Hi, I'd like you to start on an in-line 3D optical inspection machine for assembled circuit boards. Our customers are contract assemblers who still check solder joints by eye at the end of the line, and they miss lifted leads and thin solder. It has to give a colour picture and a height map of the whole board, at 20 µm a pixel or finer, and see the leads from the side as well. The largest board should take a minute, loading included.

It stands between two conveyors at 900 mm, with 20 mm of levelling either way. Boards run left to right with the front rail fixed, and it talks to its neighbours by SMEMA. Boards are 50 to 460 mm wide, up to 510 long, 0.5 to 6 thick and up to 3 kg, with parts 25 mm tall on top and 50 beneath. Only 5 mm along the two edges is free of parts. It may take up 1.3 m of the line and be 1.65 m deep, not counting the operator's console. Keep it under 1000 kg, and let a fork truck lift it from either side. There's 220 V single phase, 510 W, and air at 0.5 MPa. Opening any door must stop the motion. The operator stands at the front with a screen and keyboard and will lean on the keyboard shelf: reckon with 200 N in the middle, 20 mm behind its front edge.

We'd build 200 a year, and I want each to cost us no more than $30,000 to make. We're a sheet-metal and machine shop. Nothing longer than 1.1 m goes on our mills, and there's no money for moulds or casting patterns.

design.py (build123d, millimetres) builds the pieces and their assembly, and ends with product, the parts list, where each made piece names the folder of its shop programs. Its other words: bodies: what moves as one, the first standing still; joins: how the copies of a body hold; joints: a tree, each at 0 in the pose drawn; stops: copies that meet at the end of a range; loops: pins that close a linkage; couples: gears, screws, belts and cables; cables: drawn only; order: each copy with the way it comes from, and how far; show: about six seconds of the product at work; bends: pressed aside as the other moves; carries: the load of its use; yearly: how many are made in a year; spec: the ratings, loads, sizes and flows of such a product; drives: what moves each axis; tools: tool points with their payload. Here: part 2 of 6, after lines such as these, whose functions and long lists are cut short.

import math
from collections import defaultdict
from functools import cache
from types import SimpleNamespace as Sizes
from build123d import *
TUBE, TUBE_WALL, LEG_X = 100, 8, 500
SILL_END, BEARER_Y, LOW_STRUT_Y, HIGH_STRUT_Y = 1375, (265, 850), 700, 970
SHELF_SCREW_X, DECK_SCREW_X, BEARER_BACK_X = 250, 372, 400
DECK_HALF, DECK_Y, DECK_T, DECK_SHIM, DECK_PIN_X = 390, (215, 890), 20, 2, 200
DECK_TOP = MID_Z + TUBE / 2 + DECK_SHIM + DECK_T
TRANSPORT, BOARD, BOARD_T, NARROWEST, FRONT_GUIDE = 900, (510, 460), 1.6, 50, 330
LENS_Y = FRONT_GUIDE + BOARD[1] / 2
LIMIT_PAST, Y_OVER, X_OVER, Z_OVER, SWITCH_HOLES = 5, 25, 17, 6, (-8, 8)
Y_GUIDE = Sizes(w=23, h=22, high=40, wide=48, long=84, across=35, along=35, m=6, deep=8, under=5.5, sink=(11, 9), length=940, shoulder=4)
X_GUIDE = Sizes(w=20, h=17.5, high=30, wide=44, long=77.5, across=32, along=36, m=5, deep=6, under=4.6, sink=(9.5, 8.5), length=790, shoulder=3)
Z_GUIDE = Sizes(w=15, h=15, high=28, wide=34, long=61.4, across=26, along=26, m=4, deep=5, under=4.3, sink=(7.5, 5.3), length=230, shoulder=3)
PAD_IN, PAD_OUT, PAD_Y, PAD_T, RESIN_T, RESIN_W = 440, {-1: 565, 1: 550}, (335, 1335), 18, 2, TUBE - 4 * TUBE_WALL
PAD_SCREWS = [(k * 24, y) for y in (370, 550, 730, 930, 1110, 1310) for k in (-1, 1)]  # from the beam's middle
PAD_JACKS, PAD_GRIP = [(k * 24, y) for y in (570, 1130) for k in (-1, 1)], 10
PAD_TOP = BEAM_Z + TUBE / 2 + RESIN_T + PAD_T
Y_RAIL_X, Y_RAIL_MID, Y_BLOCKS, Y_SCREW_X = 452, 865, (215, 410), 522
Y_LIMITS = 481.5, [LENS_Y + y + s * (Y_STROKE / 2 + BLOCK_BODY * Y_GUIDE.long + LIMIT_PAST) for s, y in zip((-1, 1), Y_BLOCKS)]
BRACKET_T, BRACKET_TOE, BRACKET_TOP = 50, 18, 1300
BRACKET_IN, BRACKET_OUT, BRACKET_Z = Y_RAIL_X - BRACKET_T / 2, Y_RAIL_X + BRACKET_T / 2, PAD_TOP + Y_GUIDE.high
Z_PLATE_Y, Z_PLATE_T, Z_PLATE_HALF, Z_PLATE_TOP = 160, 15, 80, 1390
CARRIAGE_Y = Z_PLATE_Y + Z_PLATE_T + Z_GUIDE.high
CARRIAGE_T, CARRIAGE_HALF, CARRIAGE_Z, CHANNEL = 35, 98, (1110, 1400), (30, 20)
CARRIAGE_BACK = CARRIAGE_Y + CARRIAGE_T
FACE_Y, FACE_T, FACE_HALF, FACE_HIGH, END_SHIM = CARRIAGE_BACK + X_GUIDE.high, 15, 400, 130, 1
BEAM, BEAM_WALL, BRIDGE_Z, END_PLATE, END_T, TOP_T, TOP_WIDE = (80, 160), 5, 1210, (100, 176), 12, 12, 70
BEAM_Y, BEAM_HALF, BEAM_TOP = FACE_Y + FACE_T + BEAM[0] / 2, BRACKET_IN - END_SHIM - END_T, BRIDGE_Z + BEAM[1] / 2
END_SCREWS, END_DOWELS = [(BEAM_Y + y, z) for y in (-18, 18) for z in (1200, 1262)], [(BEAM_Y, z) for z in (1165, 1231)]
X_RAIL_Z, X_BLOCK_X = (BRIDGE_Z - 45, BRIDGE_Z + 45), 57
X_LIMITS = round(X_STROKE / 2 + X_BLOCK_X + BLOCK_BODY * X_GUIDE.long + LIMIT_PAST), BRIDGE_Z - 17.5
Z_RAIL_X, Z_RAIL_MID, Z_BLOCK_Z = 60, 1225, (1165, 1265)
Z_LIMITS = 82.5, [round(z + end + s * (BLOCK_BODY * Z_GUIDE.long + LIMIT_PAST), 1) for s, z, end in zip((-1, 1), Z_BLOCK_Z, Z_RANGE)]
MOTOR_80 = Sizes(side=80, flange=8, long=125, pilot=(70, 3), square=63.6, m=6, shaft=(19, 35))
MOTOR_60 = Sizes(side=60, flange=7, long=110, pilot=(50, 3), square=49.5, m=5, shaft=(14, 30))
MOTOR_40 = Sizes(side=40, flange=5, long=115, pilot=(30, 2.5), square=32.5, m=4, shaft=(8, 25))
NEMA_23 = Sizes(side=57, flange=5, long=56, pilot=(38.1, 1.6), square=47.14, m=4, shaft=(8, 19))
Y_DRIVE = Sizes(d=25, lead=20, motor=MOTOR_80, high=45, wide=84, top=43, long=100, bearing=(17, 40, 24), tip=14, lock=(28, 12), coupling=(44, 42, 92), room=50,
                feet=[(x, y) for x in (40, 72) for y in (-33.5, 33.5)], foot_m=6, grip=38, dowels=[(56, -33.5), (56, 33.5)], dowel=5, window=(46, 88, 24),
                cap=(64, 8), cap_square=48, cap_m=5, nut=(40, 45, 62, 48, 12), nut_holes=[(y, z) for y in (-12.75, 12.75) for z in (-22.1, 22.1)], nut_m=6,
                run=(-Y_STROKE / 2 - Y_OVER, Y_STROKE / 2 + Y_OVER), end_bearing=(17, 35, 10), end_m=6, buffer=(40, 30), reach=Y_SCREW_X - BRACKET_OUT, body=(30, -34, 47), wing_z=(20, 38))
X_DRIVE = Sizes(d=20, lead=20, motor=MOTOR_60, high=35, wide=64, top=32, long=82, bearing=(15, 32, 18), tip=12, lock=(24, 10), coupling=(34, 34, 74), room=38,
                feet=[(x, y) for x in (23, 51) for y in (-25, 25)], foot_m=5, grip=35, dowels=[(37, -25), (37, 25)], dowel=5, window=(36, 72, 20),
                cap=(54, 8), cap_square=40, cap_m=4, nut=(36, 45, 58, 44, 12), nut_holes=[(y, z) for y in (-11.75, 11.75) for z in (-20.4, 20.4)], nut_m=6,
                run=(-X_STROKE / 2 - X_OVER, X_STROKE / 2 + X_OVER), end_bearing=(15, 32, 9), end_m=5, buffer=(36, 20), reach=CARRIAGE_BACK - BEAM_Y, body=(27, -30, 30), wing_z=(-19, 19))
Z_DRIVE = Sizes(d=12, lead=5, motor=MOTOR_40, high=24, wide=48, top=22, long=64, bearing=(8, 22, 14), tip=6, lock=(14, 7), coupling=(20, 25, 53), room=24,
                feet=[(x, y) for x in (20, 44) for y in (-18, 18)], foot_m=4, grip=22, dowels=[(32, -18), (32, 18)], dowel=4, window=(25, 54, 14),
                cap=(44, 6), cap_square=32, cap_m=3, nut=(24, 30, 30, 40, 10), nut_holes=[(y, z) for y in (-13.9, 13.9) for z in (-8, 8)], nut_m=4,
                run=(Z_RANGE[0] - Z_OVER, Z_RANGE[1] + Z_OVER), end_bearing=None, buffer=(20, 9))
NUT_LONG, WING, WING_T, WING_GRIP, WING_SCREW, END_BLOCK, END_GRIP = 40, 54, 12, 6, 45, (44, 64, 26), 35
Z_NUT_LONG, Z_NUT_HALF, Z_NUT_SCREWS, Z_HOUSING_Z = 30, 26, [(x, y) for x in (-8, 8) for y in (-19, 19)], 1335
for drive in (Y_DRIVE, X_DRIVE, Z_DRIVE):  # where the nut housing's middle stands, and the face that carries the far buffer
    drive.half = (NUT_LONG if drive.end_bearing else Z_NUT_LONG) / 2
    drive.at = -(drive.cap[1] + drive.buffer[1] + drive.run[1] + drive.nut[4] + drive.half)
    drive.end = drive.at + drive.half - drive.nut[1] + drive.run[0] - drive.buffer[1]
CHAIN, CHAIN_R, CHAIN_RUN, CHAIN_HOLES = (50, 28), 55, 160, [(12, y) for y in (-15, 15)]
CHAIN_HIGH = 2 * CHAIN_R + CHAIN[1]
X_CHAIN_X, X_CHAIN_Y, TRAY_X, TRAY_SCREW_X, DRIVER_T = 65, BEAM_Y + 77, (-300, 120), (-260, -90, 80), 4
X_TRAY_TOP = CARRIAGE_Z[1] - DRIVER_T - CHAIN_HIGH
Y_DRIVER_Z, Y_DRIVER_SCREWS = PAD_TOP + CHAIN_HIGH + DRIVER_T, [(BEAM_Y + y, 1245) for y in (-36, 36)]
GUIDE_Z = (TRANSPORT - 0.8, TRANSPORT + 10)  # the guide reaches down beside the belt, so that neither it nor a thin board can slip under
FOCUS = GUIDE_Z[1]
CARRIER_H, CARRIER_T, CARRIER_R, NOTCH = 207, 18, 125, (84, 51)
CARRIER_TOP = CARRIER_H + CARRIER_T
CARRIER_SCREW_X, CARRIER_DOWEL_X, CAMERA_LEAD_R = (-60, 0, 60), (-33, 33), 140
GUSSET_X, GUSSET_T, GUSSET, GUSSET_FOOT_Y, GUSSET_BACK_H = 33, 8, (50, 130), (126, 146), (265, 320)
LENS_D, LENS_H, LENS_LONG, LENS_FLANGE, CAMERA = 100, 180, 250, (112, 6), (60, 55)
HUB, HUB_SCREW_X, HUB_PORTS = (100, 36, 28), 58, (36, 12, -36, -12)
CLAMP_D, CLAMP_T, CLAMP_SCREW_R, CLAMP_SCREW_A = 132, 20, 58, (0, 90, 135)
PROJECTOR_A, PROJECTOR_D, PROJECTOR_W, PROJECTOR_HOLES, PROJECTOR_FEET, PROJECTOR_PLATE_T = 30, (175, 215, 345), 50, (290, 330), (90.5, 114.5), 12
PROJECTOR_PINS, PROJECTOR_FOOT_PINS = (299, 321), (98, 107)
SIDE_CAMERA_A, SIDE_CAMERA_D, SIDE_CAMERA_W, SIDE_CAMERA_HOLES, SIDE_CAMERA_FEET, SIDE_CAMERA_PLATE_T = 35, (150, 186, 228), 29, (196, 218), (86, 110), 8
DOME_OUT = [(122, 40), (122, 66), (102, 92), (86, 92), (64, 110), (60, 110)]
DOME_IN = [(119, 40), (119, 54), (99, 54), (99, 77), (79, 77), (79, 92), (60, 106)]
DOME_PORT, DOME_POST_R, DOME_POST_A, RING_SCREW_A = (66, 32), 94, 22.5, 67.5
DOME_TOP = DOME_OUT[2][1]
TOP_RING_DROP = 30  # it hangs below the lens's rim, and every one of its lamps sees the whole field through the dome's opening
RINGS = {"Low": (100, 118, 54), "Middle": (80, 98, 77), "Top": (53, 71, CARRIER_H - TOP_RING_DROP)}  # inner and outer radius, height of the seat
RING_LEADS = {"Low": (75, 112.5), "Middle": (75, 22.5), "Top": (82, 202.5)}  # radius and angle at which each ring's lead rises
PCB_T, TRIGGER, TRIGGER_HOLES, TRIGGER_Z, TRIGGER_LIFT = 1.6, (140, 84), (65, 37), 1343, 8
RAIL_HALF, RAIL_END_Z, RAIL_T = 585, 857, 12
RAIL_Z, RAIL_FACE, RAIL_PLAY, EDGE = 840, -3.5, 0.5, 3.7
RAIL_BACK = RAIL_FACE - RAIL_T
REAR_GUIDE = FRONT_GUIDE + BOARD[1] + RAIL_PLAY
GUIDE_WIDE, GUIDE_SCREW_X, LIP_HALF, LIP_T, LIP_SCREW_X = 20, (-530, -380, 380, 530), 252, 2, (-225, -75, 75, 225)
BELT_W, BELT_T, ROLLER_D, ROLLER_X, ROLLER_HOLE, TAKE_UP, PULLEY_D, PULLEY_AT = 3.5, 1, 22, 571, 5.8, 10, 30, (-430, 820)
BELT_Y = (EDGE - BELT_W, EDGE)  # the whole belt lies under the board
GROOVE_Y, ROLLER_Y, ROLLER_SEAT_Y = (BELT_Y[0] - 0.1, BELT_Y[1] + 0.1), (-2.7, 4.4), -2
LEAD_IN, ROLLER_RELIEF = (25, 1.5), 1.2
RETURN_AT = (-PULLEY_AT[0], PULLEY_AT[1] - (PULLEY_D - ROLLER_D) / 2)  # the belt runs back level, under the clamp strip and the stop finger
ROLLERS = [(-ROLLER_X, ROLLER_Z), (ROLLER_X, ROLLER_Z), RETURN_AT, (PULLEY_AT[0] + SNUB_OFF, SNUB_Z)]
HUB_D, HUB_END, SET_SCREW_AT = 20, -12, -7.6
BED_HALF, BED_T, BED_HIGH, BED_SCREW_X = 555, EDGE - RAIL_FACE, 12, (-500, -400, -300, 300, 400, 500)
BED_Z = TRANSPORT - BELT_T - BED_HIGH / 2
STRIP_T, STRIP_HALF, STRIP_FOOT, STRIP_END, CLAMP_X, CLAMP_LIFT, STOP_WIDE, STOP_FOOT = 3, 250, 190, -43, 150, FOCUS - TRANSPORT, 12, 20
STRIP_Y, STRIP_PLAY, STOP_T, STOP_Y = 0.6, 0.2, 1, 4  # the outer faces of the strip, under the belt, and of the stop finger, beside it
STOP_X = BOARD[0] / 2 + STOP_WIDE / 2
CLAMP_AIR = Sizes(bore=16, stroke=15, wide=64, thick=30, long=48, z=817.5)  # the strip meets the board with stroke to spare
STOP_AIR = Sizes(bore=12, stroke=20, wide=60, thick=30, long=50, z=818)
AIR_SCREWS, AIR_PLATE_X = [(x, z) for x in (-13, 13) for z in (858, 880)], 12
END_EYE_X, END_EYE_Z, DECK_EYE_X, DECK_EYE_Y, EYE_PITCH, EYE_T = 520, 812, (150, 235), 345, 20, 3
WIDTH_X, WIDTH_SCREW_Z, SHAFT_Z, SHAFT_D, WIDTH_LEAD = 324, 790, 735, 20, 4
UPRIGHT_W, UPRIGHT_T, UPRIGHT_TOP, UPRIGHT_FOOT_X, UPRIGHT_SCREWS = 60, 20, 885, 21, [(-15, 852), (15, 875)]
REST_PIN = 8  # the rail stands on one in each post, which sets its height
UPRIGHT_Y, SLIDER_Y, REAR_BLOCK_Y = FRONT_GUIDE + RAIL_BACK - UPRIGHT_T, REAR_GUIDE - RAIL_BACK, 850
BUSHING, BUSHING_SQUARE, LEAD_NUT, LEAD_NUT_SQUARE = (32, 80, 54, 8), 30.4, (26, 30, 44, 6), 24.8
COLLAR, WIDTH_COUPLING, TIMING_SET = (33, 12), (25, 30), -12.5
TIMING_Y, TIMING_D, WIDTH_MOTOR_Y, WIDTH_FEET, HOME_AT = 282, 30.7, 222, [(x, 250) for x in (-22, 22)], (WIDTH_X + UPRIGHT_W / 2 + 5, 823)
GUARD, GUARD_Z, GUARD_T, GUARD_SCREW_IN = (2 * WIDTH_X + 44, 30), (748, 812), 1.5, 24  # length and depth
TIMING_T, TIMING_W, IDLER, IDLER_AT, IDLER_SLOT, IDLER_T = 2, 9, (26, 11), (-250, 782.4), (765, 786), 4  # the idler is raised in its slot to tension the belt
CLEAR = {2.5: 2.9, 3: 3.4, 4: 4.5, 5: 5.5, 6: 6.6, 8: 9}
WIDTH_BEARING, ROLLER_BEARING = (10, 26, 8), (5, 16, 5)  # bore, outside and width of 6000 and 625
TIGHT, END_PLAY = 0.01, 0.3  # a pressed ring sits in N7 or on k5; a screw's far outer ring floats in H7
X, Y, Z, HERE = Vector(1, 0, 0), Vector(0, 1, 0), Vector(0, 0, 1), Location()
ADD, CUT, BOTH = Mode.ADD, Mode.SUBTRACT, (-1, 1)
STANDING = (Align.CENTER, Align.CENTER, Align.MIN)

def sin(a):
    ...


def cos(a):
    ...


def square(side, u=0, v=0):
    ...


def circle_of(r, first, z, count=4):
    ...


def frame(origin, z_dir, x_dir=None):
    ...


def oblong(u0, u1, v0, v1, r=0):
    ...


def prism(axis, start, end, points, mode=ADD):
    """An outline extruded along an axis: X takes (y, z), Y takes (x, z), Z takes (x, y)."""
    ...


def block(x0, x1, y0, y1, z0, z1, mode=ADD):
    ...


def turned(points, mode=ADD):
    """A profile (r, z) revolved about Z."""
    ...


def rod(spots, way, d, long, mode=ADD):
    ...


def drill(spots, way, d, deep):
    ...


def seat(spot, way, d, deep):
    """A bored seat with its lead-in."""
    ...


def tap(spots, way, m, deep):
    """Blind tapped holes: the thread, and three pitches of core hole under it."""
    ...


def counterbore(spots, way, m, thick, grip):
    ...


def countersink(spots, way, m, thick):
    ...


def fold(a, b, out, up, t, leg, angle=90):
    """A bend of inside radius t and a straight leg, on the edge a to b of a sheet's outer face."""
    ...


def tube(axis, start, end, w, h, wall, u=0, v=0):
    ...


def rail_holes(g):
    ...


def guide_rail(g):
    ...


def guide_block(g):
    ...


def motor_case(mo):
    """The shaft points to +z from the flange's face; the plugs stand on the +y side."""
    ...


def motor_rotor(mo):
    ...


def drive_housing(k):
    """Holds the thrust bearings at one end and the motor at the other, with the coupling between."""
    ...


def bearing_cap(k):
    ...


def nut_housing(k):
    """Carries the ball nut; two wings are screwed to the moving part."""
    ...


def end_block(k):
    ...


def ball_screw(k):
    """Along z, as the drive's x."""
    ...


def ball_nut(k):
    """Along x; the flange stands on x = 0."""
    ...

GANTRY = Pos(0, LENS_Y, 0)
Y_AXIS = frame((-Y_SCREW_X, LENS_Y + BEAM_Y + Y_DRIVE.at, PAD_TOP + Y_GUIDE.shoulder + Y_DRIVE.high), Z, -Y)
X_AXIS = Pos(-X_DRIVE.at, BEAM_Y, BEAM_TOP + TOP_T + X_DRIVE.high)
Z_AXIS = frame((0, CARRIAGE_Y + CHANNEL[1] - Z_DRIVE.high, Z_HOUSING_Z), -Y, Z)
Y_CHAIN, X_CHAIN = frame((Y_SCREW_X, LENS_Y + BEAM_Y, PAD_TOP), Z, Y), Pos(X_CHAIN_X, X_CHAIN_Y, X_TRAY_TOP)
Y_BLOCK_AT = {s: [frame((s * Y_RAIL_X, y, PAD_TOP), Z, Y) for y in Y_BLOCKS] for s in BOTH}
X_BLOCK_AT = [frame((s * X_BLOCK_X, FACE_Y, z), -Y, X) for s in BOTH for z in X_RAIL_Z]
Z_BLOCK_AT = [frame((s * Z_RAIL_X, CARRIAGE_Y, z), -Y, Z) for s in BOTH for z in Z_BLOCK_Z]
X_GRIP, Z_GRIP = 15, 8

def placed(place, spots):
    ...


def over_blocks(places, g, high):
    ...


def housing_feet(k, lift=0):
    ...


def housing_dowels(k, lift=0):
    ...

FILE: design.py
def end_feet(k, lift=0):
    return [(k.end - END_BLOCK[0] / 2 + i * 13, s * 25, lift - k.high) for i in BOTH for s in BOTH]


def end_dowels(k, lift=0):
    return [(k.end - END_BLOCK[0] / 2, s * 25, lift - k.high) for s in BOTH]


def wing_screws(k, lift=0):
    return [(k.at + i * WING_SCREW, k.reach - math.copysign(lift, k.reach), z) for i in BOTH for z in k.wing_z]


def chain_screws(z):
    return [(x, y, z) for x, y in CHAIN_HOLES]


def on_beam(s, spots, z):
    return [(s * LEG_X + x, y, z) for x, y in spots]


def rail_plate(s):
    """Finished by itself, levelled over its Y beam on four jack screws, and bedded in resin, so that the weldment needs no machining.
    The left rail butts on a shoulder; the right one has none, and is aligned to it in its holes' play."""
    with BuildPart() as part:
        top = PAD_TOP + Y_GUIDE.shoulder * (s < 0)
        block(s * PAD_IN, s * PAD_OUT[s], *PAD_Y, PAD_TOP - PAD_T, top)
        if s < 0:
            block(-PAD_IN, -Y_RAIL_X - Y_GUIDE.w / 2, *PAD_Y, PAD_TOP, top, CUT)
            drill(placed(Y_AXIS, housing_feet(Y_DRIVE) + end_feet(Y_DRIVE)), -Z, 6, top - PAD_TOP + PAD_T)
            drill(placed(Y_AXIS, housing_dowels(Y_DRIVE) + end_dowels(Y_DRIVE)), -Z, Y_DRIVE.dowel, 10)
        else:
            tap(placed(Y_CHAIN, chain_screws(0)), -Z, 4, 9)
            tap([(Y_LIMITS[0], y + v, PAD_TOP) for y in Y_LIMITS[1] for v in SWITCH_HOLES], -Z, 3, 9)
        drill([(s * Y_RAIL_X, Y_RAIL_MID + y, PAD_TOP) for y in rail_holes(Y_GUIDE)], -Z, 6, PAD_T)
        counterbore(on_beam(s, PAD_SCREWS, top), -Z, 8, top - PAD_TOP + PAD_T, PAD_GRIP)
        drill(on_beam(s, PAD_JACKS, top), -Z, 8, top - PAD_TOP + PAD_T)
    return part.part


@cache
def make_resin_bed():
    with BuildPart() as part:
        block(-RESIN_W / 2, RESIN_W / 2, *PAD_Y, 0, RESIN_T)
        drill([(x, y, 0) for x, y in PAD_SCREWS + PAD_JACKS], Z, CLEAR[8], RESIN_T)
    return part.part


@cache
def make_end_shim():
    """Resin that is injected between an end plate and its bracket once the bridge stands square on its blocks; it takes up what welding left."""
    with BuildPart() as part:
        prism("X", -END_SHIM / 2, END_SHIM / 2, oblong(BEAM_Y - END_PLATE[0] / 2, BEAM_Y + END_PLATE[0] / 2, BRIDGE_Z - END_PLATE[1] / 2, BRIDGE_Z + END_PLATE[1] / 2))
        drill([(-END_SHIM / 2, y, z) for y, z in END_SCREWS + END_DOWELS], X, CLEAR[8], END_SHIM)
    return part.part


def bridge_bracket(s):
    with BuildPart() as part:
        toe, front, back = BRACKET_Z + BRACKET_TOE, Y_BLOCKS[0] - 30, Y_BLOCKS[1] + 30
        prism("X", s * BRACKET_IN, s * BRACKET_OUT, [(front, BRACKET_Z), (back, BRACKET_Z), (back, toe), (BEAM_Y + 53, toe, 10), (BEAM_Y + 53, BRACKET_TOP, 8), (BEAM_Y - 51, BRACKET_TOP, 8), (BEAM_Y - 72, toe, 10), (front, toe)])
        drill(over_blocks(Y_BLOCK_AT[s], Y_GUIDE, BRACKET_TOE), -Z, CLEAR[6], BRACKET_TOE)
        counterbore([(s * BRACKET_OUT, y, z) for y, z in END_SCREWS], -X * s, 8, BRACKET_T, 28)
        drill([(s * BRACKET_IN, y, z) for y, z in END_DOWELS], X * s, 8, BRACKET_T)  # reamed with the end plate, at assembly
        if s < 0:
            tap(placed(GANTRY.inverse() * Y_AXIS, wing_screws(Y_DRIVE)), X, 6, 15)
        else:
            tap([(BRACKET_OUT, y, z) for y, z in Y_DRIVER_SCREWS], -X, 5, 11)
    return part.part


@cache
def make_bridge_tube():
    with BuildPart() as part:
        tube("X", -BEAM_HALF, BEAM_HALF, *BEAM, BEAM_WALL, BEAM_Y, BRIDGE_Z)
        drill([(x, BEAM_Y + BEAM[0] / 2, X_TRAY_TOP - 25) for x in TRAY_SCREW_X], -Y, 5, BEAM_WALL)
    return part.part


@cache
def make_bridge_end_plate():
    with BuildPart() as part:
        prism("X", -END_T / 2, END_T / 2, oblong(-END_PLATE[0] / 2, END_PLATE[0] / 2, BRIDGE_Z - END_PLATE[1] / 2, BRIDGE_Z + END_PLATE[1] / 2))
        drill([(-END_T / 2, y - BEAM_Y, z) for y, z in END_SCREWS + END_DOWELS], X, 8, END_T)
    return part.part


@cache
def make_bridge_face_plate():
    with BuildPart() as part:
        land = FACE_Y - X_GUIDE.shoulder
        block(-FACE_HALF, FACE_HALF, FACE_Y, FACE_Y + FACE_T, BRIDGE_Z - FACE_HIGH / 2, BRIDGE_Z + FACE_HIGH / 2)
        block(-FACE_HALF, FACE_HALF, land, FACE_Y, X_RAIL_Z[0] + X_GUIDE.w / 2, X_RAIL_Z[1] - X_GUIDE.w / 2)
        drill([(x, FACE_Y, z) for x in rail_holes(X_GUIDE) for z in X_RAIL_Z], Y, 5, FACE_T)
        tap([(s * X_LIMITS[0] + u, land, X_LIMITS[1]) for s in BOTH for u in SWITCH_HOLES], Y, 3, 9)
    return part.part


@cache
def make_bridge_top_plate():
    with BuildPart() as part:
        block(6 - BEAM_HALF, BEAM_HALF - 6, BEAM_Y - TOP_WIDE / 2, BEAM_Y + TOP_WIDE / 2, BEAM_TOP, BEAM_TOP + TOP_T)
        drill(placed(X_AXIS, housing_feet(X_DRIVE) + end_feet(X_DRIVE) + housing_dowels(X_DRIVE) + end_dowels(X_DRIVE)), -Z, 5, TOP_T)
    return part.part


X_DRIVER_SCREWS = [(X_CHAIN_X + x, CARRIAGE_Y + CARRIAGE_T / 2, CARRIAGE_Z[1]) for x in (-8, 14)]


@cache
def make_carriage():
    with BuildPart() as part:
        land, floor = Z_RAIL_X - Z_GUIDE.w / 2, CARRIAGE_Y + CHANNEL[1]
        half = [(CARRIAGE_HALF, CARRIAGE_BACK), (CARRIAGE_HALF, CARRIAGE_Y), (land, CARRIAGE_Y), (land, CARRIAGE_Y - Z_GUIDE.shoulder), (CHANNEL[0], CARRIAGE_Y - Z_GUIDE.shoulder), (CHANNEL[0], floor)]
        prism("Z", *CARRIAGE_Z, half + [(-x, y) for x, y in half[::-1]])
        counterbore(over_blocks(X_BLOCK_AT, X_GUIDE, CARRIAGE_T + Z_GUIDE.shoulder), Y, 5, CARRIAGE_T + Z_GUIDE.shoulder, X_GRIP)
        tap([(s * Z_RAIL_X, CARRIAGE_Y, Z_RAIL_MID + z) for s in BOTH for z in rail_holes(Z_GUIDE)], Y, 4, 12)
        tap([(Z_LIMITS[0], CARRIAGE_Y, z + v) for z in Z_LIMITS[1] for v in SWITCH_HOLES], Y, 3, 9)
        drill(placed(Z_AXIS, housing_feet(Z_DRIVE)), Y, 4, CARRIAGE_BACK - floor)
        drill(placed(Z_AXIS, housing_dowels(Z_DRIVE)), Y, Z_DRIVE.dowel, 10)
        tap(placed(X_AXIS, wing_screws(X_DRIVE)), -Y, 6, 15)
        tap(X_DRIVER_SCREWS, -Z, 5, 11)
    return part.part


@cache
def make_z_nut_housing():
    with BuildPart() as part:
        k, half = Z_DRIVE, Z_NUT_LONG / 2
        face = CARRIAGE_Y + CHANNEL[1] - k.high - Z_PLATE_Y - Z_PLATE_T
        block(-half, half, -Z_NUT_HALF, Z_NUT_HALF, -18, face)
        seat((half, 0, 0), -X, k.nut[0], Z_NUT_LONG)
        tap([(half, y, z) for y, z in k.nut_holes], -X, 4, 11.5)
        tap([(x, y, face) for x, y in Z_NUT_SCREWS], -Z, 4, 9.5)
    return part.part


@cache
def make_chain_tray():
    with BuildPart() as part:
        y, t = BEAM_Y + BEAM[0] / 2 + 2 * DRIVER_T, DRIVER_T
        block(*TRAY_X, y, X_CHAIN_Y + 32, X_TRAY_TOP - t, X_TRAY_TOP)
        fold((TRAY_X[0], y, X_TRAY_TOP), (TRAY_X[1], y, X_TRAY_TOP), -Y, -Z, t, 30)
        drill([(x, y - 2 * t, X_TRAY_TOP - 25) for x in TRAY_SCREW_X], Y, CLEAR[5], t)
        drill(placed(X_CHAIN, chain_screws(0)), -Z, 4, t)
    return part.part


@cache
def make_x_chain_driver():
    with BuildPart() as part:
        prism("Z", CARRIAGE_Z[1], CARRIAGE_Z[1] + DRIVER_T, oblong(X_CHAIN_X - 20, X_CHAIN_X + 26, CARRIAGE_Y + 4, X_CHAIN_Y + 28, 4))
        drill(X_DRIVER_SCREWS, Z, CLEAR[5], DRIVER_T)
        drill(placed(X_CHAIN, chain_screws(CHAIN_HIGH + DRIVER_T)), Z, CLEAR[4], DRIVER_T)
    return part.part


@cache
def make_y_chain_driver():
    with BuildPart() as part:
        x, t = BRACKET_OUT + 2 * DRIVER_T, DRIVER_T
        block(x, Y_SCREW_X + 28, BEAM_Y - 46, BEAM_Y + 46, Y_DRIVER_Z, Y_DRIVER_Z + t)
        fold((x, BEAM_Y - 46, Y_DRIVER_Z), (x, BEAM_Y + 46, Y_DRIVER_Z), -X, Z, t, 28)
        drill([(BRACKET_OUT, y, z) for y, z in Y_DRIVER_SCREWS], X, CLEAR[5], t)
        drill(placed(GANTRY.inverse() * Y_CHAIN, chain_screws(CHAIN_HIGH + t)), Z, CLEAR[4], t)
    return part.part


# ================================================================ camera head; the origin is the point of focus
HEAD = Pos(0, LENS_Y, FOCUS)
Z_PLATE_BACK = Z_PLATE_Y + Z_PLATE_T
CARRIER_SCREWS, CARRIER_DOWELS = ([(x, Z_PLATE_Y + Z_PLATE_T / 2, CARRIER_TOP) for x in xs] for xs in (CARRIER_SCREW_X, CARRIER_DOWEL_X))
PROJECTOR_AT, SIDE_CAMERA_AT = [Rot(0, 0, 45 + 90 * k) for k in range(4)], [Rot(0, 0, 90 * k) for k in range(4)]
Z_NUT_SPOTS = [(p.X, Z_PLATE_Y, p.Z - FOCUS) for p in placed(Z_AXIS, [(Z_DRIVE.at + x, y, 0) for x, y in Z_NUT_SCREWS])]
TRIGGER_SPOTS = [(i * TRIGGER_HOLES[0], Z_PLATE_Y, TRIGGER_Z - FOCUS + k * TRIGGER_HOLES[1]) for i in BOTH for k in BOTH]
CLAMP_SCREWS = [(CLAMP_SCREW_R * cos(a), CLAMP_SCREW_R * sin(a)) for a in CLAMP_SCREW_A]
PINCH_Y = -CLAMP_D / 2 - 3
HUB_AT = Pos(0, Z_PLATE_Y + Z_PLATE_T / 2, Z_PLATE_TOP - FOCUS)
HUB_SCREWS = [(s * HUB_SCREW_X, 0, 0) for s in BOTH]
TRIGGER_AT = GANTRY * frame((0, Z_PLATE_Y - TRIGGER_LIFT, TRIGGER_Z), -Y, X)


def on_ray(angle, d):
    """Radius and height of the point d along a slanted optical axis."""
    return d * sin(angle), d * cos(angle)


def projector_feet(h, radii=PROJECTOR_FEET):
    return [(r, PROJECTOR_W / 2 + PROJECTOR_PLATE_T / 2, h) for r in radii]


def side_camera_feet(h):
    return [(r, SIDE_CAMERA_W / 2 + SIDE_CAMERA_PLATE_T / 2, h) for r in SIDE_CAMERA_FEET]


def ray_screws(angle, distances, y):
    return [(on_ray(angle, d)[0], y, on_ray(angle, d)[1]) for d in distances]


def ring_screws(name, drop=0):
    inner, outer, h = RINGS[name]
    return circle_of((inner + outer) / 2, RING_SCREW_A, h - drop)


@cache
def make_z_plate():
    with BuildPart() as part:
        block(-Z_PLATE_HALF, Z_PLATE_HALF, Z_PLATE_Y, Z_PLATE_BACK, CARRIER_TOP, Z_PLATE_TOP - FOCUS)
        counterbore([p - Z * FOCUS for p in over_blocks(Z_BLOCK_AT, Z_GUIDE, Z_PLATE_T)] + Z_NUT_SPOTS, Y, 4, Z_PLATE_T, Z_GRIP)
        tap(CARRIER_SCREWS, Z, 6, 14)
        counterbore([(s * GUSSET_X, Z_PLATE_BACK, h) for s in BOTH for h in GUSSET_BACK_H], -Y, 4, Z_PLATE_T, Z_GRIP)
        drill(CARRIER_DOWELS, Z, 5, 12)
        tap(TRIGGER_SPOTS, Y, 3, 8)
        tap(placed(HUB_AT, HUB_SCREWS), -Z, 4, 9)
    return part.part


@cache
def make_optical_carrier():
    with BuildPart() as part:
        with BuildSketch(Plane.XY.offset(CARRIER_H)):
            Circle(CARRIER_R)
            Rectangle(2 * Z_PLATE_HALF, Z_PLATE_BACK, align=(Align.CENTER, Align.MIN))
            with PolarLocations(NOTCH[0] + 50, 4, 45):
                RectangleRounded(100, NOTCH[1], 6.5, mode=CUT)
        extrude(amount=CARRIER_T)
        seat((0, 0, CARRIER_TOP), -Z, LENS_D, CARRIER_T)
        drill([p for at in PROJECTOR_AT for p in placed(at, projector_feet(CARRIER_H))] + [p for at in SIDE_CAMERA_AT for p in placed(at, side_camera_feet(CARRIER_H))]
              + [(s * GUSSET_X, y, CARRIER_H) for s in BOTH for y in GUSSET_FOOT_Y] + circle_of(DOME_POST_R, DOME_POST_A, CARRIER_H), Z, CLEAR[4], CARRIER_T)
        tap([(x, y, CARRIER_TOP) for x, y in CLAMP_SCREWS], -Z, 5, 11.5)
        tap(ring_screws("Top", -TOP_RING_DROP), Z, 3, 8)
        drill([p for at in PROJECTOR_AT for p in placed(at, projector_feet(CARRIER_H, PROJECTOR_FOOT_PINS))], Z, 3, CARRIER_T)
        drill(CARRIER_SCREWS, -Z, CLEAR[6], CARRIER_T)
        drill(CARRIER_DOWELS, -Z, 5, CARRIER_T)
        drill([(r * cos(a), r * sin(a), CARRIER_H) for r, a in RING_LEADS.values()], Z, 7, CARRIER_T)  # cable ways
        drill([(0, CAMERA_LEAD_R, CARRIER_H)], Z, 12, CARRIER_T)
    return part.part


@cache
def make_head_gusset():
    with BuildPart() as part:
        toe, top = Z_PLATE_Y - GUSSET[0], CARRIER_TOP + GUSSET[1]
        prism("X", -GUSSET_T / 2, GUSSET_T / 2, [(toe, CARRIER_TOP), (Z_PLATE_Y, CARRIER_TOP), (Z_PLATE_Y, top), (Z_PLATE_Y - 12, top), (toe, CARRIER_TOP + 14)])
        tap([(0, y, CARRIER_TOP) for y in GUSSET_FOOT_Y], Z, 4, 9.5)
        tap([(0, Z_PLATE_Y, h) for h in GUSSET_BACK_H], -Y, 4, 9.5)
    return part.part


@cache
def make_lens_clamp():
    """A slit collar; one screw across the slit draws it shut."""
    with BuildPart() as part:
        with BuildSketch():
            Circle(CLAMP_D / 2)
            with Locations((0, PINCH_Y + 6)):
                Rectangle(30, 28)
            fillet(vertices().filter_by(lambda v: abs(abs(v.X) - 15) < 0.01 and v.Y > PINCH_Y), 6.5)
        extrude(amount=CLAMP_T)
        seat((0, 0, CLAMP_T), -Z, LENS_D, CLAMP_T)
        block(-1, 1, PINCH_Y - 10, 0, 0, CLAMP_T, CUT)
        drill([(-15, PINCH_Y - 2, CLAMP_T / 2)], X, CLEAR[5], 15)
        drill([(0, PINCH_Y - 2, CLAMP_T / 2)], X, 5, 15)
        counterbore([(x, y, CLAMP_T) for x, y in CLAMP_SCREWS], -Z, 5, CLAMP_T, 10)
    return part.part


@cache
def make_lens():
    with BuildPart() as part:
        r, seated = LENS_D / 2 - 0.02, CARRIER_TOP + CLAMP_T - LENS_H  # its flange lands on the clamp and sets the working distance
        flange = [(r, seated), (LENS_FLANGE[0] / 2, seated), (LENS_FLANGE[0] / 2, seated + LENS_FLANGE[1]), (r, seated + LENS_FLANGE[1])]
        turned([(0, 4), (r - 5, 4), (r - 5, 0), (r, 0), *flange, (r, 90), (26, 140), (26, 190), (28, 190), (28, 205), (25, 205), (25, LENS_LONG), (21, LENS_LONG), (21, LENS_LONG + 5), (0, LENS_LONG + 5)])
    return part.part


@cache
def make_main_camera():
    with BuildPart() as part:
        w, h = CAMERA
        prism("Z", 0, h, oblong(-w / 2, w / 2, -w / 2, w / 2, 5))
        drill([(0, 0, 0)], Z, 42, 8)
        rod([(s * 14, 0, h) for s in BOTH], Z, 12, 10)
    return part.part


@cache
def make_camera_hub():
    """Four sockets for the side cameras in front; supply, trigger and fibre on top."""
    with BuildPart() as part:
        w, d, h = HUB
        back = Z_PLATE_T / 2
        prism("Z", 0, h, oblong(-w / 2, w / 2, back - d, back, 2))
        prism("Z", 0, 3, oblong(-HUB_SCREW_X - 6, HUB_SCREW_X + 6, -back, back, 3))
        drill(HUB_SCREWS, Z, CLEAR[4], 3)
        rod([(x, back - d, h / 2) for x in HUB_PORTS], -Y, 12, 8)
        rod([(s * 14, -15, h) for s in BOTH], Z, 12, 8)
    return part.part


def slanted_optic(distances, w, lens, holes, m, pins=()):
    """A projector or a side camera along z, which is counted from the point of focus."""
    with BuildPart() as part:
        front, body, back = distances
        turned([(0, front + 2), (lens / 2 - 3, front + 2), (lens / 2 - 3, front), (lens / 2, front), (lens / 2, body - 8), (lens / 2 - 2, body - 8), (lens / 2 - 2, body), (0, body)])
        prism("Z", body, back, oblong(-w / 2, w / 2, -w / 2, w / 2, 2))
        rod([(0, 0, back)], Z, 10, 8)
        drill([(0, w / 2, d) for d in holes], -Y, m, 2.5 * m)
        if pins:
            drill([(0, w / 2, d) for d in pins], -Y, 3, 6)
    return part.part

@cache
def make_projector_bracket():
    with BuildPart() as part:
        y, (r, h) = PROJECTOR_W / 2, on_ray(PROJECTOR_A, PROJECTOR_HOLES[1])
        prism("Y", y, y + PROJECTOR_PLATE_T, [(NOTCH[0] + 1, CARRIER_TOP), (132, CARRIER_TOP), (round(r) + 12, round(h) - 4), (round(r) - 6, round(h) + 14), (NOTCH[0] + 1, CARRIER_TOP + 18)])
        drill(ray_screws(PROJECTOR_A, PROJECTOR_HOLES, y), Y, CLEAR[4], PROJECTOR_PLATE_T)
        tap(projector_feet(CARRIER_TOP), Z, 4, 9.5)
        drill(ray_screws(PROJECTOR_A, PROJECTOR_PINS, y), Y, 3, PROJECTOR_PLATE_T)
        drill(projector_feet(CARRIER_TOP, PROJECTOR_FOOT_PINS), Z, 3, 8)
    return part.part


@cache
def make_side_camera_bracket():
    with BuildPart() as part:
        y, (r, h) = SIDE_CAMERA_W / 2, on_ray(SIDE_CAMERA_A, SIDE_CAMERA_HOLES[0])
        prism("Y", y, y + SIDE_CAMERA_PLATE_T, [(77, CARRIER_H), (77, CARRIER_H - 18), (round(r), round(h) - 12), (135, round(h) + 10), (135, CARRIER_H)])
        drill(ray_screws(SIDE_CAMERA_A, SIDE_CAMERA_HOLES, y), Y, CLEAR[3], SIDE_CAMERA_PLATE_T)
        tap(side_camera_feet(CARRIER_H), -Z, 4, 9.5)
    return part.part


@cache
def make_light_dome():
    """Two ledges carry light rings; the lens looks through the middle, the projectors and side cameras through eight ports."""
    with BuildPart() as part:
        turned(DOME_OUT + DOME_IN[::-1])
        drill(circle_of(DOME_PORT[0], 0, DOME_IN[0][1], 8), Z, DOME_PORT[1], 100)
        drill([(r * cos(a), r * sin(a), DOME_IN[0][1]) for r, a in (RING_LEADS["Low"], RING_LEADS["Middle"])], Z, 7, 100)  # cable ways
        tap(circle_of(DOME_POST_R, DOME_POST_A, DOME_TOP), -Z, 4, 8)
        tap(ring_screws("Low") + ring_screws("Middle"), Z, 3, 7.5)
    return part.part


def light_ring(name):
    with BuildPart() as part:
        inner, outer, _ = RINGS[name]
        turned(oblong(inner, outer, 0, PCB_T))
        drill(circle_of((inner + outer) / 2, -RING_SCREW_A, 0), Z, 3.2, PCB_T)
    return part.part


@cache
def make_trigger_board():
    with BuildPart() as part:
        block(-TRIGGER[0] / 2, TRIGGER[0] / 2, -TRIGGER[1] / 2, TRIGGER[1] / 2, 0, PCB_T)
        drill([(i * TRIGGER_HOLES[0], k * TRIGGER_HOLES[1], 0) for i in BOTH for k in BOTH], Z, 3.2, PCB_T)
    return part.part


# ---- the sizes of each family
@cache
def make_y_rail():
    return guide_rail(Y_GUIDE)


@cache
def make_x_rail():
    return guide_rail(X_GUIDE)


@cache
def make_z_rail():
    return guide_rail(Z_GUIDE)


@cache
def make_y_block():
    return guide_block(Y_GUIDE)


@cache
def make_x_block():
    return guide_block(X_GUIDE)


@cache
def make_z_block():
    return guide_block(Z_GUIDE)


@cache
def make_y_motor():
    return motor_case(MOTOR_80)


@cache
def make_y_rotor():
    return motor_rotor(MOTOR_80)


@cache
def make_y_drive_housing():
    return drive_housing(Y_DRIVE)


@cache
def make_y_bearing_cap():
    return bearing_cap(Y_DRIVE)


@cache
def make_y_ball_screw():
    return ball_screw(Y_DRIVE)


@cache
def make_y_ball_nut():
    return ball_nut(Y_DRIVE)


@cache
def make_y_nut_housing():
    return nut_housing(Y_DRIVE)


@cache
def make_y_end_block():
    return end_block(Y_DRIVE)


@cache
def make_x_motor():
    return motor_case(MOTOR_60)


@cache
def make_x_rotor():
    return motor_rotor(MOTOR_60)


@cache
def make_x_drive_housing():
    return drive_housing(X_DRIVE)


@cache
def make_x_bearing_cap():
    return bearing_cap(X_DRIVE)


@cache
def make_x_ball_screw():
    return ball_screw(X_DRIVE)


@cache
def make_x_ball_nut():
    return ball_nut(X_DRIVE)


@cache
def make_x_nut_housing():
    return nut_housing(X_DRIVE)


@cache
def make_x_end_block():
    return end_block(X_DRIVE)


@cache
def make_z_motor():
    return motor_case(MOTOR_40)


@cache
def make_z_rotor():
    return motor_rotor(MOTOR_40)


@cache
def make_z_drive_housing():
    return drive_housing(Z_DRIVE)


@cache
def make_z_bearing_cap():
    return bearing_cap(Z_DRIVE)


@cache
def make_z_ball_screw():
    return ball_screw(Z_DRIVE)


@cache
def make_z_ball_nut():
    return ball_nut(Z_DRIVE)


@cache
def make_stepper():
    return motor_case(NEMA_23)


@cache
def make_stepper_rotor():
    return motor_rotor(NEMA_23)


@cache
def make_left_rail_plate():
    return rail_plate(-1)


@cache
def make_right_rail_plate():
    return rail_plate(1)


@cache
def make_left_bridge_bracket():
    return bridge_bracket(-1)


@cache
def make_right_bridge_bracket():
    return bridge_bracket(1)


@cache
def make_projector():
    return slanted_optic(PROJECTOR_D, PROJECTOR_W, 36, PROJECTOR_HOLES, 4, PROJECTOR_PINS)


@cache
def make_side_camera():
    return slanted_optic(SIDE_CAMERA_D, SIDE_CAMERA_W, 28, SIDE_CAMERA_HOLES, 3)


@cache
def make_low_light_ring():
    return light_ring("Low")


@cache
def make_middle_light_ring():
    return light_ring("Middle")


@cache
def make_top_light_ring():
    return light_ring("Top")


# ================================================================ conveyor
FRONT_RAIL, REAR_RAIL = Pos(0, FRONT_GUIDE, 0), Pos(0, REAR_GUIDE, 0) * Rot(0, 0, 180)
RAIL_MID, AIR_Y, UPRIGHT_BACK = RAIL_FACE - RAIL_T / 2, RAIL_BACK - CLAMP_AIR.thick / 2, RAIL_BACK - UPRIGHT_T
UPRIGHT_AT = [FRONT_RAIL * Pos(s * WIDTH_X, 0, 0) for s in BOTH]
SLIDER_AT = [REAR_RAIL * Pos(-s * WIDTH_X, 0, 0) for s in BOTH]
REAR_BLOCK_AT = [Pos(s * WIDTH_X, REAR_BLOCK_Y + RAIL_BACK, 0) * Rot(0, 0, 180) for s in BOTH]
UPRIGHT_FEET = [p for at in UPRIGHT_AT + REAR_BLOCK_AT for p in placed(at, [(s * UPRIGHT_FOOT_X, RAIL_BACK - UPRIGHT_T / 2, DECK_TOP - DECK_T) for s in BOTH])]
DECK_SCREWS = [(s * DECK_SCREW_X, y, DECK_TOP) for s in BOTH for y in BEARER_Y]
GUARD_Y, GUARD_SCREWS = UPRIGHT_Y - GUARD[1] - 2 * GUARD_T, [(s * (WIDTH_X - GUARD_SCREW_IN), 0, WIDTH_SCREW_Z) for s in BOTH]
DECK_PINS, IDLER_FEET = [(s * DECK_PIN_X, BEARER_Y[1], DECK_TOP) for s in BOTH], [(IDLER_AT[0] + k * 12, UPRIGHT_Y + 22) for k in BOTH]
REST_PIN_AT = (0, RAIL_BACK, RAIL_Z - REST_PIN / 2)
EYE_FEET, DECK_EYE_Z = [(x, DECK_EYE_Y - 17) for x in DECK_EYE_X], DECK_TOP + 24


@cache
def make_deck():
    with BuildPart() as part:
        prism("Z", DECK_TOP - DECK_T, DECK_TOP, oblong(-DECK_HALF, DECK_HALF, *DECK_Y, 15))
        drill(DECK_SCREWS, -Z, CLEAR[8], DECK_T)
        countersink(UPRIGHT_FEET, Z, 6, DECK_T)
        tap([(WIDTH_X + x, y, DECK_TOP) for x, y in WIDTH_FEET] + [(x, y, DECK_TOP) for x, y in IDLER_FEET], -Z, 5, 10)
        drill(DECK_PINS, -Z, 6, DECK_T)  # reamed with the bearer, once the conveyor is level and square
        tap([(x, y, DECK_TOP) for x, y in EYE_FEET], -Z, 4, 9)
        tap([(HOME_AT[0], HOME_AT[1] + v, DECK_TOP) for v in SWITCH_HOLES], -Z, 3, 9)
    return part.part


def bearing_post(top, tight, end_play):
    """Stands on the deck; takes the guide shaft and one bearing 6000 of a width screw."""
    with BuildPart() as part:
        block(-UPRIGHT_W / 2, UPRIGHT_W / 2, UPRIGHT_BACK, RAIL_BACK, DECK_TOP, top)
        seat((0, RAIL_BACK, SHAFT_Z), -Y, SHAFT_D, UPRIGHT_T)
        seat((0, RAIL_BACK, WIDTH_SCREW_Z), -Y, WIDTH_BEARING[1] - tight, WIDTH_BEARING[2] + end_play)
        drill([(0, RAIL_BACK, WIDTH_SCREW_Z)], -Y, 22, UPRIGHT_T)
        drill([(UPRIGHT_W / 2, RAIL_BACK - UPRIGHT_T / 2, SHAFT_Z)], -X, 6, UPRIGHT_W / 2)
        tap([(s * UPRIGHT_FOOT_X, RAIL_BACK - UPRIGHT_T / 2, DECK_TOP) for s in BOTH], Z, 6, 14)
        if top == UPRIGHT_TOP:
            drill([(x, RAIL_BACK, z) for x, z in UPRIGHT_SCREWS], -Y, CLEAR[6], UPRIGHT_T)
            drill([REST_PIN_AT], -Y, REST_PIN, UPRIGHT_T)
            tap([(s * GUARD_SCREW_IN, UPRIGHT_BACK, WIDTH_SCREW_Z) for s in BOTH], Y, 4, 8)
    return part.part


@cache
def make_upright():
    return bearing_post(UPRIGHT_TOP, TIGHT, 0)


@cache
def make_rear_block():
    return bearing_post(WIDTH_SCREW_Z + 25, 0, END_PLAY)


@cache
def make_slider():
    with BuildPart() as part:
        block(-UPRIGHT_W / 2, UPRIGHT_W / 2, UPRIGHT_BACK, RAIL_BACK, DECK_TOP + 2, UPRIGHT_TOP)
        seat((0, UPRIGHT_BACK, SHAFT_Z), Y, BUSHING[0], UPRIGHT_T)
        seat((0, UPRIGHT_BACK, WIDTH_SCREW_Z), Y, LEAD_NUT[0], UPRIGHT_T)
        drill([(x, UPRIGHT_BACK, z) for x, z in square(BUSHING_SQUARE, 0, SHAFT_Z)], Y, 5, UPRIGHT_T)
        drill([(x, UPRIGHT_BACK, z) for x, z in square(LEAD_NUT_SQUARE, 0, WIDTH_SCREW_Z)], Y, 4, UPRIGHT_T)
        drill([(x, UPRIGHT_BACK, z) for x, z in UPRIGHT_SCREWS], Y, CLEAR[6], UPRIGHT_T)
        drill([REST_PIN_AT], -Y, REST_PIN, UPRIGHT_T)
    return part.part


def flanged(sizes, bore, holes, m):
    """A flanged bushing or nut; the flange's seat is z = 0 and the body points to +z."""
    with BuildPart() as part:
        d, long, flange, t = sizes
        turned([(bore / 2, -t), (flange / 2, -t), (flange / 2, 0), (d / 2 - 0.02, 0), (d / 2 - 0.02, long - t), (bore / 2, long - t)])
        drill([(x, y, 0) for x, y in square(holes)], -Z, CLEAR[m], t)
    return part.part


@cache
def make_ball_bushing():
    return flanged(BUSHING, SHAFT_D + 0.04, BUSHING_SQUARE, 5)


@cache
def make_lead_nut():
    return flanged(LEAD_NUT, 16.1, LEAD_NUT_SQUARE, 4)


@cache
def make_lead_screw():
    with BuildPart() as part:
        start, front, rear, r = WIDTH_MOTOR_Y + 21, UPRIGHT_Y + UPRIGHT_T, REAR_BLOCK_Y, (WIDTH_BEARING[0] + TIGHT) / 2
        turned([(0, start), (r, start), (r, front), (7, front), (8, front + 1), (8, rear - 1), (7, rear), (r, rear), (r, rear + 8), (0, rear + 8)])
        block(-r, r, r - 0.5, r, TIMING_Y + TIMING_SET - 4, TIMING_Y + TIMING_SET + 4, CUT)  # flat for the set screw
    return part.part


@cache
def make_guide_shaft():
    with BuildPart() as part:
        r, end = SHAFT_D / 2 - 0.01, REAR_BLOCK_Y + UPRIGHT_T
        turned([(0, UPRIGHT_Y), (r - 1, UPRIGHT_Y), (r, UPRIGHT_Y + 1), (r, end - 1), (r - 1, end), (0, end)])
    return part.part


@cache
def make_timing_pulley():
    with BuildPart() as part:
        r = TIMING_D / 2
        turned([(5, -18), (10, -18), (10, -7), (18, -7), (18, -5), (r, -5), (r, 5), (18, 5), (18, 7), (5, 7)])
        drill([(0, 10, TIMING_SET)], -Y, 4, 10)
    return part.part


def idler_slot(y, wide, deep):
    with BuildSketch(Plane.XZ.offset(-y)) as slot:
        with Locations((IDLER_AT[0], sum(IDLER_SLOT) / 2)):
            SlotCenterToCenter(IDLER_SLOT[1] - IDLER_SLOT[0], wide, rotation=90)
    extrude(slot.sketch, amount=deep, mode=CUT)


def belt(wheels, thick, wide, y=0):
    """An endless belt. wheels: (x, z, radius) anticlockwise; a wheel of negative radius runs on the belt's back."""
    with BuildPart() as part:
        for t, mode in ((thick, ADD), (0, CUT)):
            rims, spans = [(Vector(x, z), r + t - thick * (r < 0)) for x, z, r in wheels], []
            for (a, ra), (b, rb) in zip(rims, rims[1:] + rims[:1]):
                out = (b - a).normalized().rotate(Axis.Z, -math.degrees(math.acos((ra - rb) / (b - a).length)))
                spans.append((a + out * ra, b + out * rb))
            with BuildSketch(Plane.XZ.offset(-y)):
                with BuildLine():
                    for (a, b), (c, _) in zip(spans, spans[1:] + spans[:1]):
                        Line(a, b)
                        TangentArc(b, c, tangent=b - a)
                make_face()
            extrude(amount=wide / 2, both=True, mode=mode)
    return part.part


@cache
def make_timing_belt():
    """Runs round both pulleys, and its lower span over the idler."""
    return belt([(WIDTH_X, 0, TIMING_D / 2), (-WIDTH_X, 0, TIMING_D / 2), (IDLER_AT[0], IDLER_AT[1] - WIDTH_SCREW_Z, -IDLER[0] / 2)], TIMING_T, TIMING_W)


@cache
def make_idler_wheel():
    with BuildPart() as part:
        turned(oblong(5.02, IDLER[0] / 2, -IDLER[1] / 2, IDLER[1] / 2))
    return part.part


@cache
def make_idler_stud():
    """z = 0 is the wheel's middle; the shoulder bears on the bracket."""
    with BuildPart() as part:
        half, seated = IDLER[1] / 2 + 0.1, UPRIGHT_Y - TIMING_Y
        turned([(0, -half - 2), (7, -half - 2), (7, -half), (5, -half), (5, half), (7, half), (7, seated), (3, seated), (3, seated + 15), (0, seated + 15)])
    return part.part


@cache
def make_idler_bracket():
    with BuildPart() as part:
        t, y, x0, x1 = IDLER_T, UPRIGHT_Y, IDLER_AT[0] - 22, IDLER_AT[0] + 22
        prism("Y", y, y + t, [(x0, DECK_TOP + 2 * t), (x1, DECK_TOP + 2 * t), (x1, IDLER_SLOT[1] + 12, 5), (x0, IDLER_SLOT[1] + 12, 5)])
        fold((x0, y, DECK_TOP + 2 * t), (x1, y, DECK_TOP + 2 * t), -Z, Y, t, 24)
        idler_slot(y + t, CLEAR[6], t)
        drill([(u, v, DECK_TOP) for u, v in IDLER_FEET], Z, CLEAR[5], t)
    return part.part


@cache
def make_belt_guard():
    """Shuts in the timing belt and its pulleys, which a hand could reach through the board port; its face is y = 0."""
    with BuildPart() as part:
        t = GUARD_T
        x, z0, z1 = GUARD[0] / 2 - 2 * t, GUARD_Z[0] + 2 * t, GUARD_Z[1] - 2 * t
        block(-x, x, 0, t, z0, z1)
        for a, b, out in (((-x, z0), (-x, z1), -X), ((x, z0), (x, z1), X), ((-x, z0), (x, z0), -Z), ((-x, z1), (x, z1), Z)):
            fold((a[0], 0, a[1]), (b[0], 0, b[1]), out, Y, t, GUARD[1] - 2 * t)
        drill([(s * WIDTH_X, 0, WIDTH_SCREW_Z) for s in BOTH], Y, 14, t)
        drill(GUARD_SCREWS, Y, CLEAR[4], t)
    return part.part


@cache
def make_guard_back():
    with BuildPart() as part:
        prism("Y", UPRIGHT_Y - GUARD_T, UPRIGHT_Y, oblong(10 - WIDTH_X, WIDTH_X - 10, *GUARD_Z, 3))
        idler_slot(UPRIGHT_Y, 15, GUARD_T)
        drill(placed(Pos(0, UPRIGHT_Y, 0), GUARD_SCREWS), -Y, CLEAR[4], GUARD_T)
    return part.part


@cache
def make_width_motor_bracket():
    with BuildPart() as part:
        t, y = 4, WIDTH_MOTOR_Y
        prism("Y", y, y + t, [(-34, DECK_TOP + 2 * t), (34, DECK_TOP + 2 * t), (34, WIDTH_SCREW_Z + 34, 5), (-34, WIDTH_SCREW_Z + 34, 5)])
        fold((-34, y, DECK_TOP + 2 * t), (34, y, DECK_TOP + 2 * t), -Z, Y, t, 31)
        drill([(0, y, WIDTH_SCREW_Z)], Y, NEMA_23.pilot[0] + 0.3, t)
        drill([(x, y, z) for x, z in square(NEMA_23.square, 0, WIDTH_SCREW_Z)], Y, 4, t)
        drill([(x, y, DECK_TOP) for x, y in WIDTH_FEET], Z, CLEAR[5], t)
    return part.part


@cache
def make_conveyor_rail():
    with BuildPart() as part:
        (x, z), eye = PULLEY_AT, END_EYE_X
        prism("Y", RAIL_BACK, RAIL_FACE, [(-RAIL_HALF, RAIL_END_Z, 3), (-eye - 32, RAIL_END_Z, 10), (-eye - 20, z - 34, 6), (x + 36, z - 34, 6), (x + 56, RAIL_Z, 10), (RETURN_AT[0] - 40, RAIL_Z, 10),
                                         (RETURN_AT[0] - 20, END_EYE_Z - 12, 6), (eye + 20, END_EYE_Z - 12, 6), (eye + 32, RAIL_END_Z, 10), (RAIL_HALF, RAIL_END_Z, 3), (RAIL_HALF, GUIDE_Z[0]), (-RAIL_HALF, GUIDE_Z[0])])
        drill([(x, RAIL_FACE, z)], -Y, NEMA_23.pilot[0] + 0.3, RAIL_T)
        drill([(u, RAIL_FACE, v) for u, v in ROLLERS[:3]], -Y, ROLLER_HOLE, RAIL_T)
        with BuildSketch(Plane.XZ.offset(-RAIL_FACE)):
            with Locations(ROLLERS[3]):
                SlotCenterToCenter(TAKE_UP, ROLLER_HOLE)  # the snub roller is drawn along it to tension the belt
        extrude(amount=RAIL_T, mode=CUT)
        drill([(u, RAIL_FACE, BED_Z) for u in BED_SCREW_X], -Y, 3.8, RAIL_T)  # the bed is set to the guide by their play
        drill([(u, RAIL_FACE, v) for u, v in square(NEMA_23.square, x, z)] + [(c + u, RAIL_FACE, v) for c in (-CLAMP_X, CLAMP_X, STOP_X) for u, v in AIR_SCREWS], -Y, 4, RAIL_T)
        drill([(s * WIDTH_X + u, RAIL_FACE, v) for s in BOTH for u, v in UPRIGHT_SCREWS], -Y, 6, RAIL_T)
        drill([(s * eye + k * EYE_PITCH / 2, RAIL_FACE, END_EYE_Z) for s in BOTH for k in BOTH], -Y, 3, RAIL_T)
        tap([(u, RAIL_MID, GUIDE_Z[0]) for u in GUIDE_SCREW_X + LIP_SCREW_X], -Z, 4, 11)
    return part.part


@cache
def make_edge_guide():
    with BuildPart() as part:
        half = [(RAIL_HALF, -GUIDE_WIDE), (RAIL_HALF, -LEAD_IN[1]), (RAIL_HALF - LEAD_IN[0], 0)]  # a lead-in for the board at each end
        prism("Z", *GUIDE_Z, half + [(-x, y) for x, y in half[::-1]])
        for s in BOTH:
            block(s * (RAIL_HALF - LEAD_IN[0]), s * RAIL_HALF, -GUIDE_WIDE, 0, GUIDE_Z[0], GUIDE_Z[0] + ROLLER_RELIEF, CUT)  # clears the end roller's flange
        countersink([(x, RAIL_MID, FOCUS) for x in GUIDE_SCREW_X], -Z, 4, FOCUS - GUIDE_Z[0])
        drill([(x, RAIL_MID, FOCUS) for x in LIP_SCREW_X], -Z, CLEAR[4], FOCUS - GUIDE_Z[0])
    return part.part


@cache
def make_clamp_lip():
    with BuildPart() as part:
        prism("Z", FOCUS, FOCUS + LIP_T, oblong(-LIP_HALF, LIP_HALF, -GUIDE_WIDE, EDGE, 2))
        drill([(x, RAIL_MID, FOCUS) for x in LIP_SCREW_X], Z, CLEAR[4], LIP_T)
    return part.part


@cache
def make_belt_bed():
    """Carries the whole width of the belt; in the middle it makes room for the clamp strip, and backs it."""
    with BuildPart() as part:
        prism("Y", RAIL_FACE, RAIL_FACE + BED_T, oblong(-BED_HALF, BED_HALF, BED_Z - BED_HIGH / 2, BED_Z + BED_HIGH / 2, 3))
        block(-STRIP_HALF - 1, STRIP_HALF + 1, STRIP_Y - STRIP_PLAY, EDGE, BED_Z - BED_HIGH, BED_Z + BED_HIGH, CUT)
        drill([(x, RAIL_FACE, BED_Z) for x in BED_SCREW_X], Y, 3, BED_T)
    return part.part


def belt_groove(d, flange):
    """The rim of a roller or pulley; z is the rail's y."""
    (back, front), (near, far) = ROLLER_Y, GROOVE_Y
    return [(d / 2 + flange, back), (d / 2 + flange, near), (d / 2, near), (d / 2, far), (d / 2 + flange, far), (d / 2 + flange, front)]


@cache
def make_roller():
    with BuildPart() as part:
        bore, (back, front) = (ROLLER_BEARING[1] - TIGHT) / 2, ROLLER_Y
        turned([(7, back), *belt_groove(ROLLER_D, 0.8), (bore + 0.3, front), (bore, front - 0.3), (bore, ROLLER_SEAT_Y), (7, ROLLER_SEAT_Y)])
    return part.part


@cache
def make_drive_pulley():
    with BuildPart() as part:
        bore = NEMA_23.shaft[0] / 2
        turned([(bore, HUB_END), (HUB_D / 2, HUB_END), (HUB_D / 2, ROLLER_Y[0]), *belt_groove(PULLEY_D, 1), (bore, ROLLER_Y[1])])
        drill([(0, HUB_D / 2, SET_SCREW_AT)], -Y, 4, HUB_D / 2)
    return part.part


@cache
def make_edge_belt():
    """The snub roller wraps it 150 degrees round the drive pulley."""
    (left, right, low, snub), r = ROLLERS, ROLLER_D / 2
    return belt([(*right, r), (*left, r), (*snub, -r), (*PULLEY_AT, PULLEY_D / 2), (*low, r)], BELT_T, BELT_W, sum(BELT_Y) / 2)


def air_body(c):
    """A guided cylinder; its rods point down, so that it lifts as it draws in."""
    with BuildPart() as part:
        low = c.z + 11 + c.stroke
        prism("Z", low, low + c.long, oblong(-c.wide / 2, c.wide / 2, RAIL_BACK - c.thick, RAIL_BACK, 2))
        drill([(x, AIR_Y, low) for x in (-23, 0, 23)], Z, 8.08, c.long - 3)
        drill([(0, AIR_Y, low + 6)], Z, c.bore + 0.08, 6 + c.stroke)
        drill([(x, RAIL_BACK, z) for x, z in AIR_SCREWS], -Y, CLEAR[4], c.thick)
        rod([(x, AIR_Y, low + c.long) for x in (-8, 8)], Z, 8, 6)  # push-in fittings
    return part.part


def air_slide(c):
    with BuildPart() as part:
        low = c.z + 11 + c.stroke
        block(1 - c.wide / 2, c.wide / 2 - 1, AIR_Y - 13, AIR_Y + 13, c.z, c.z + 8)
        rod([(x, AIR_Y, c.z + 8) for x in (-23, 23)], Z, 8, c.long - 2)
        rod([(0, AIR_Y, c.z + 8)], Z, 8, low - c.z)
        rod([(0, AIR_Y, low + 6)], Z, c.bore, 6)
        drill([(s * AIR_PLATE_X, AIR_Y, c.z) for s in BOTH], Z, 4, 8)
    return part.part


@cache
def make_clamp_cylinder():
    return air_body(CLAMP_AIR)


@cache
def make_clamp_piston():
    return air_slide(CLAMP_AIR)


@cache
def make_stop_cylinder():
    return air_body(STOP_AIR)


@cache
def make_stop_piston():
    return air_slide(STOP_AIR)


def lifting_blade(c, t, y, corners, screws_x):
    """Its outer face stands at y, and its foot is screwed to the cylinders. corners: one half of its outline, above the foot."""
    with BuildPart() as part:
        low, foot = c.z + t, corners[0][0]
        half = [(foot, low), *corners]
        prism("Y", y, y + t, half + [(-p[0], *p[1:]) for p in half[::-1]])
        fold((-foot, y + t, low), (foot, y + t, low), -Z, -Y, t, y - t - STRIP_END)
        drill([(x + k * AIR_PLATE_X, AIR_Y, c.z) for x in screws_x for k in BOTH], -Z, CLEAR[4], t)
    return part.part


@cache
def make_clamp_strip():
    """It is the belt's bed in the middle of the rail, and lifts belt and board against the lip."""
    return lifting_blade(CLAMP_AIR, STRIP_T, STRIP_Y, [(STRIP_FOOT, RAIL_Z - 5, 3), (STRIP_HALF, RAIL_Z + 25, 3), (STRIP_HALF, TRANSPORT - BELT_T, 3)], (-CLAMP_X, CLAMP_X))


@cache
def make_stop_finger():
    return lifting_blade(STOP_AIR, STOP_T, STOP_Y, [(STOP_FOOT, RAIL_Z - 5, 3), (STOP_WIDE / 2, RAIL_Z + 3, 3), (STOP_WIDE / 2, TRANSPORT - 12, 1)], (0,))


@cache
def make_board_sensor():
    """Its back is y = 0 and it looks up."""
    with BuildPart() as part:
        prism("Y", 0, 16, oblong(-15.5, 15.5, -8, 8, 1.5))
        drill([(k * EYE_PITCH / 2, 0, 0) for k in BOTH], Y, CLEAR[3], 16)
        drill([(k * 4, 12, 8) for k in BOTH], -Z, 6, 1)
    return part.part


@cache
def make_sensor_bracket():
    with BuildPart() as part:
        t, (x0, x1) = EYE_T, (DECK_EYE_X[0] - 20, DECK_EYE_X[1] + 20)
        block(x0, x1, DECK_EYE_Y - t, DECK_EYE_Y, DECK_TOP + 2 * t, DECK_EYE_Z + 8)
        fold((x0, DECK_EYE_Y, DECK_TOP + 2 * t), (x1, DECK_EYE_Y, DECK_TOP + 2 * t), -Z, -Y, t, 19)
        drill([(x, y, DECK_TOP) for x, y in EYE_FEET], Z, CLEAR[4], t)
        drill([(x + k * EYE_PITCH / 2, DECK_EYE_Y, DECK_EYE_Z) for x in DECK_EYE_X for k in BOTH], -Y, 3, t)
    return part.part


@cache
def make_board_under_test():
    with BuildPart() as part:
        Box(*BOARD, BOARD_T, align=STANDING)
        with Locations((0, 0, BOARD_T)), GridLocations(120, 105, 4, 4):
            Box(30, 30, 3, align=STANDING)
            with Locations((34, 12, 0)):
                Cylinder(5, 12, align=STANDING)
    return part.part
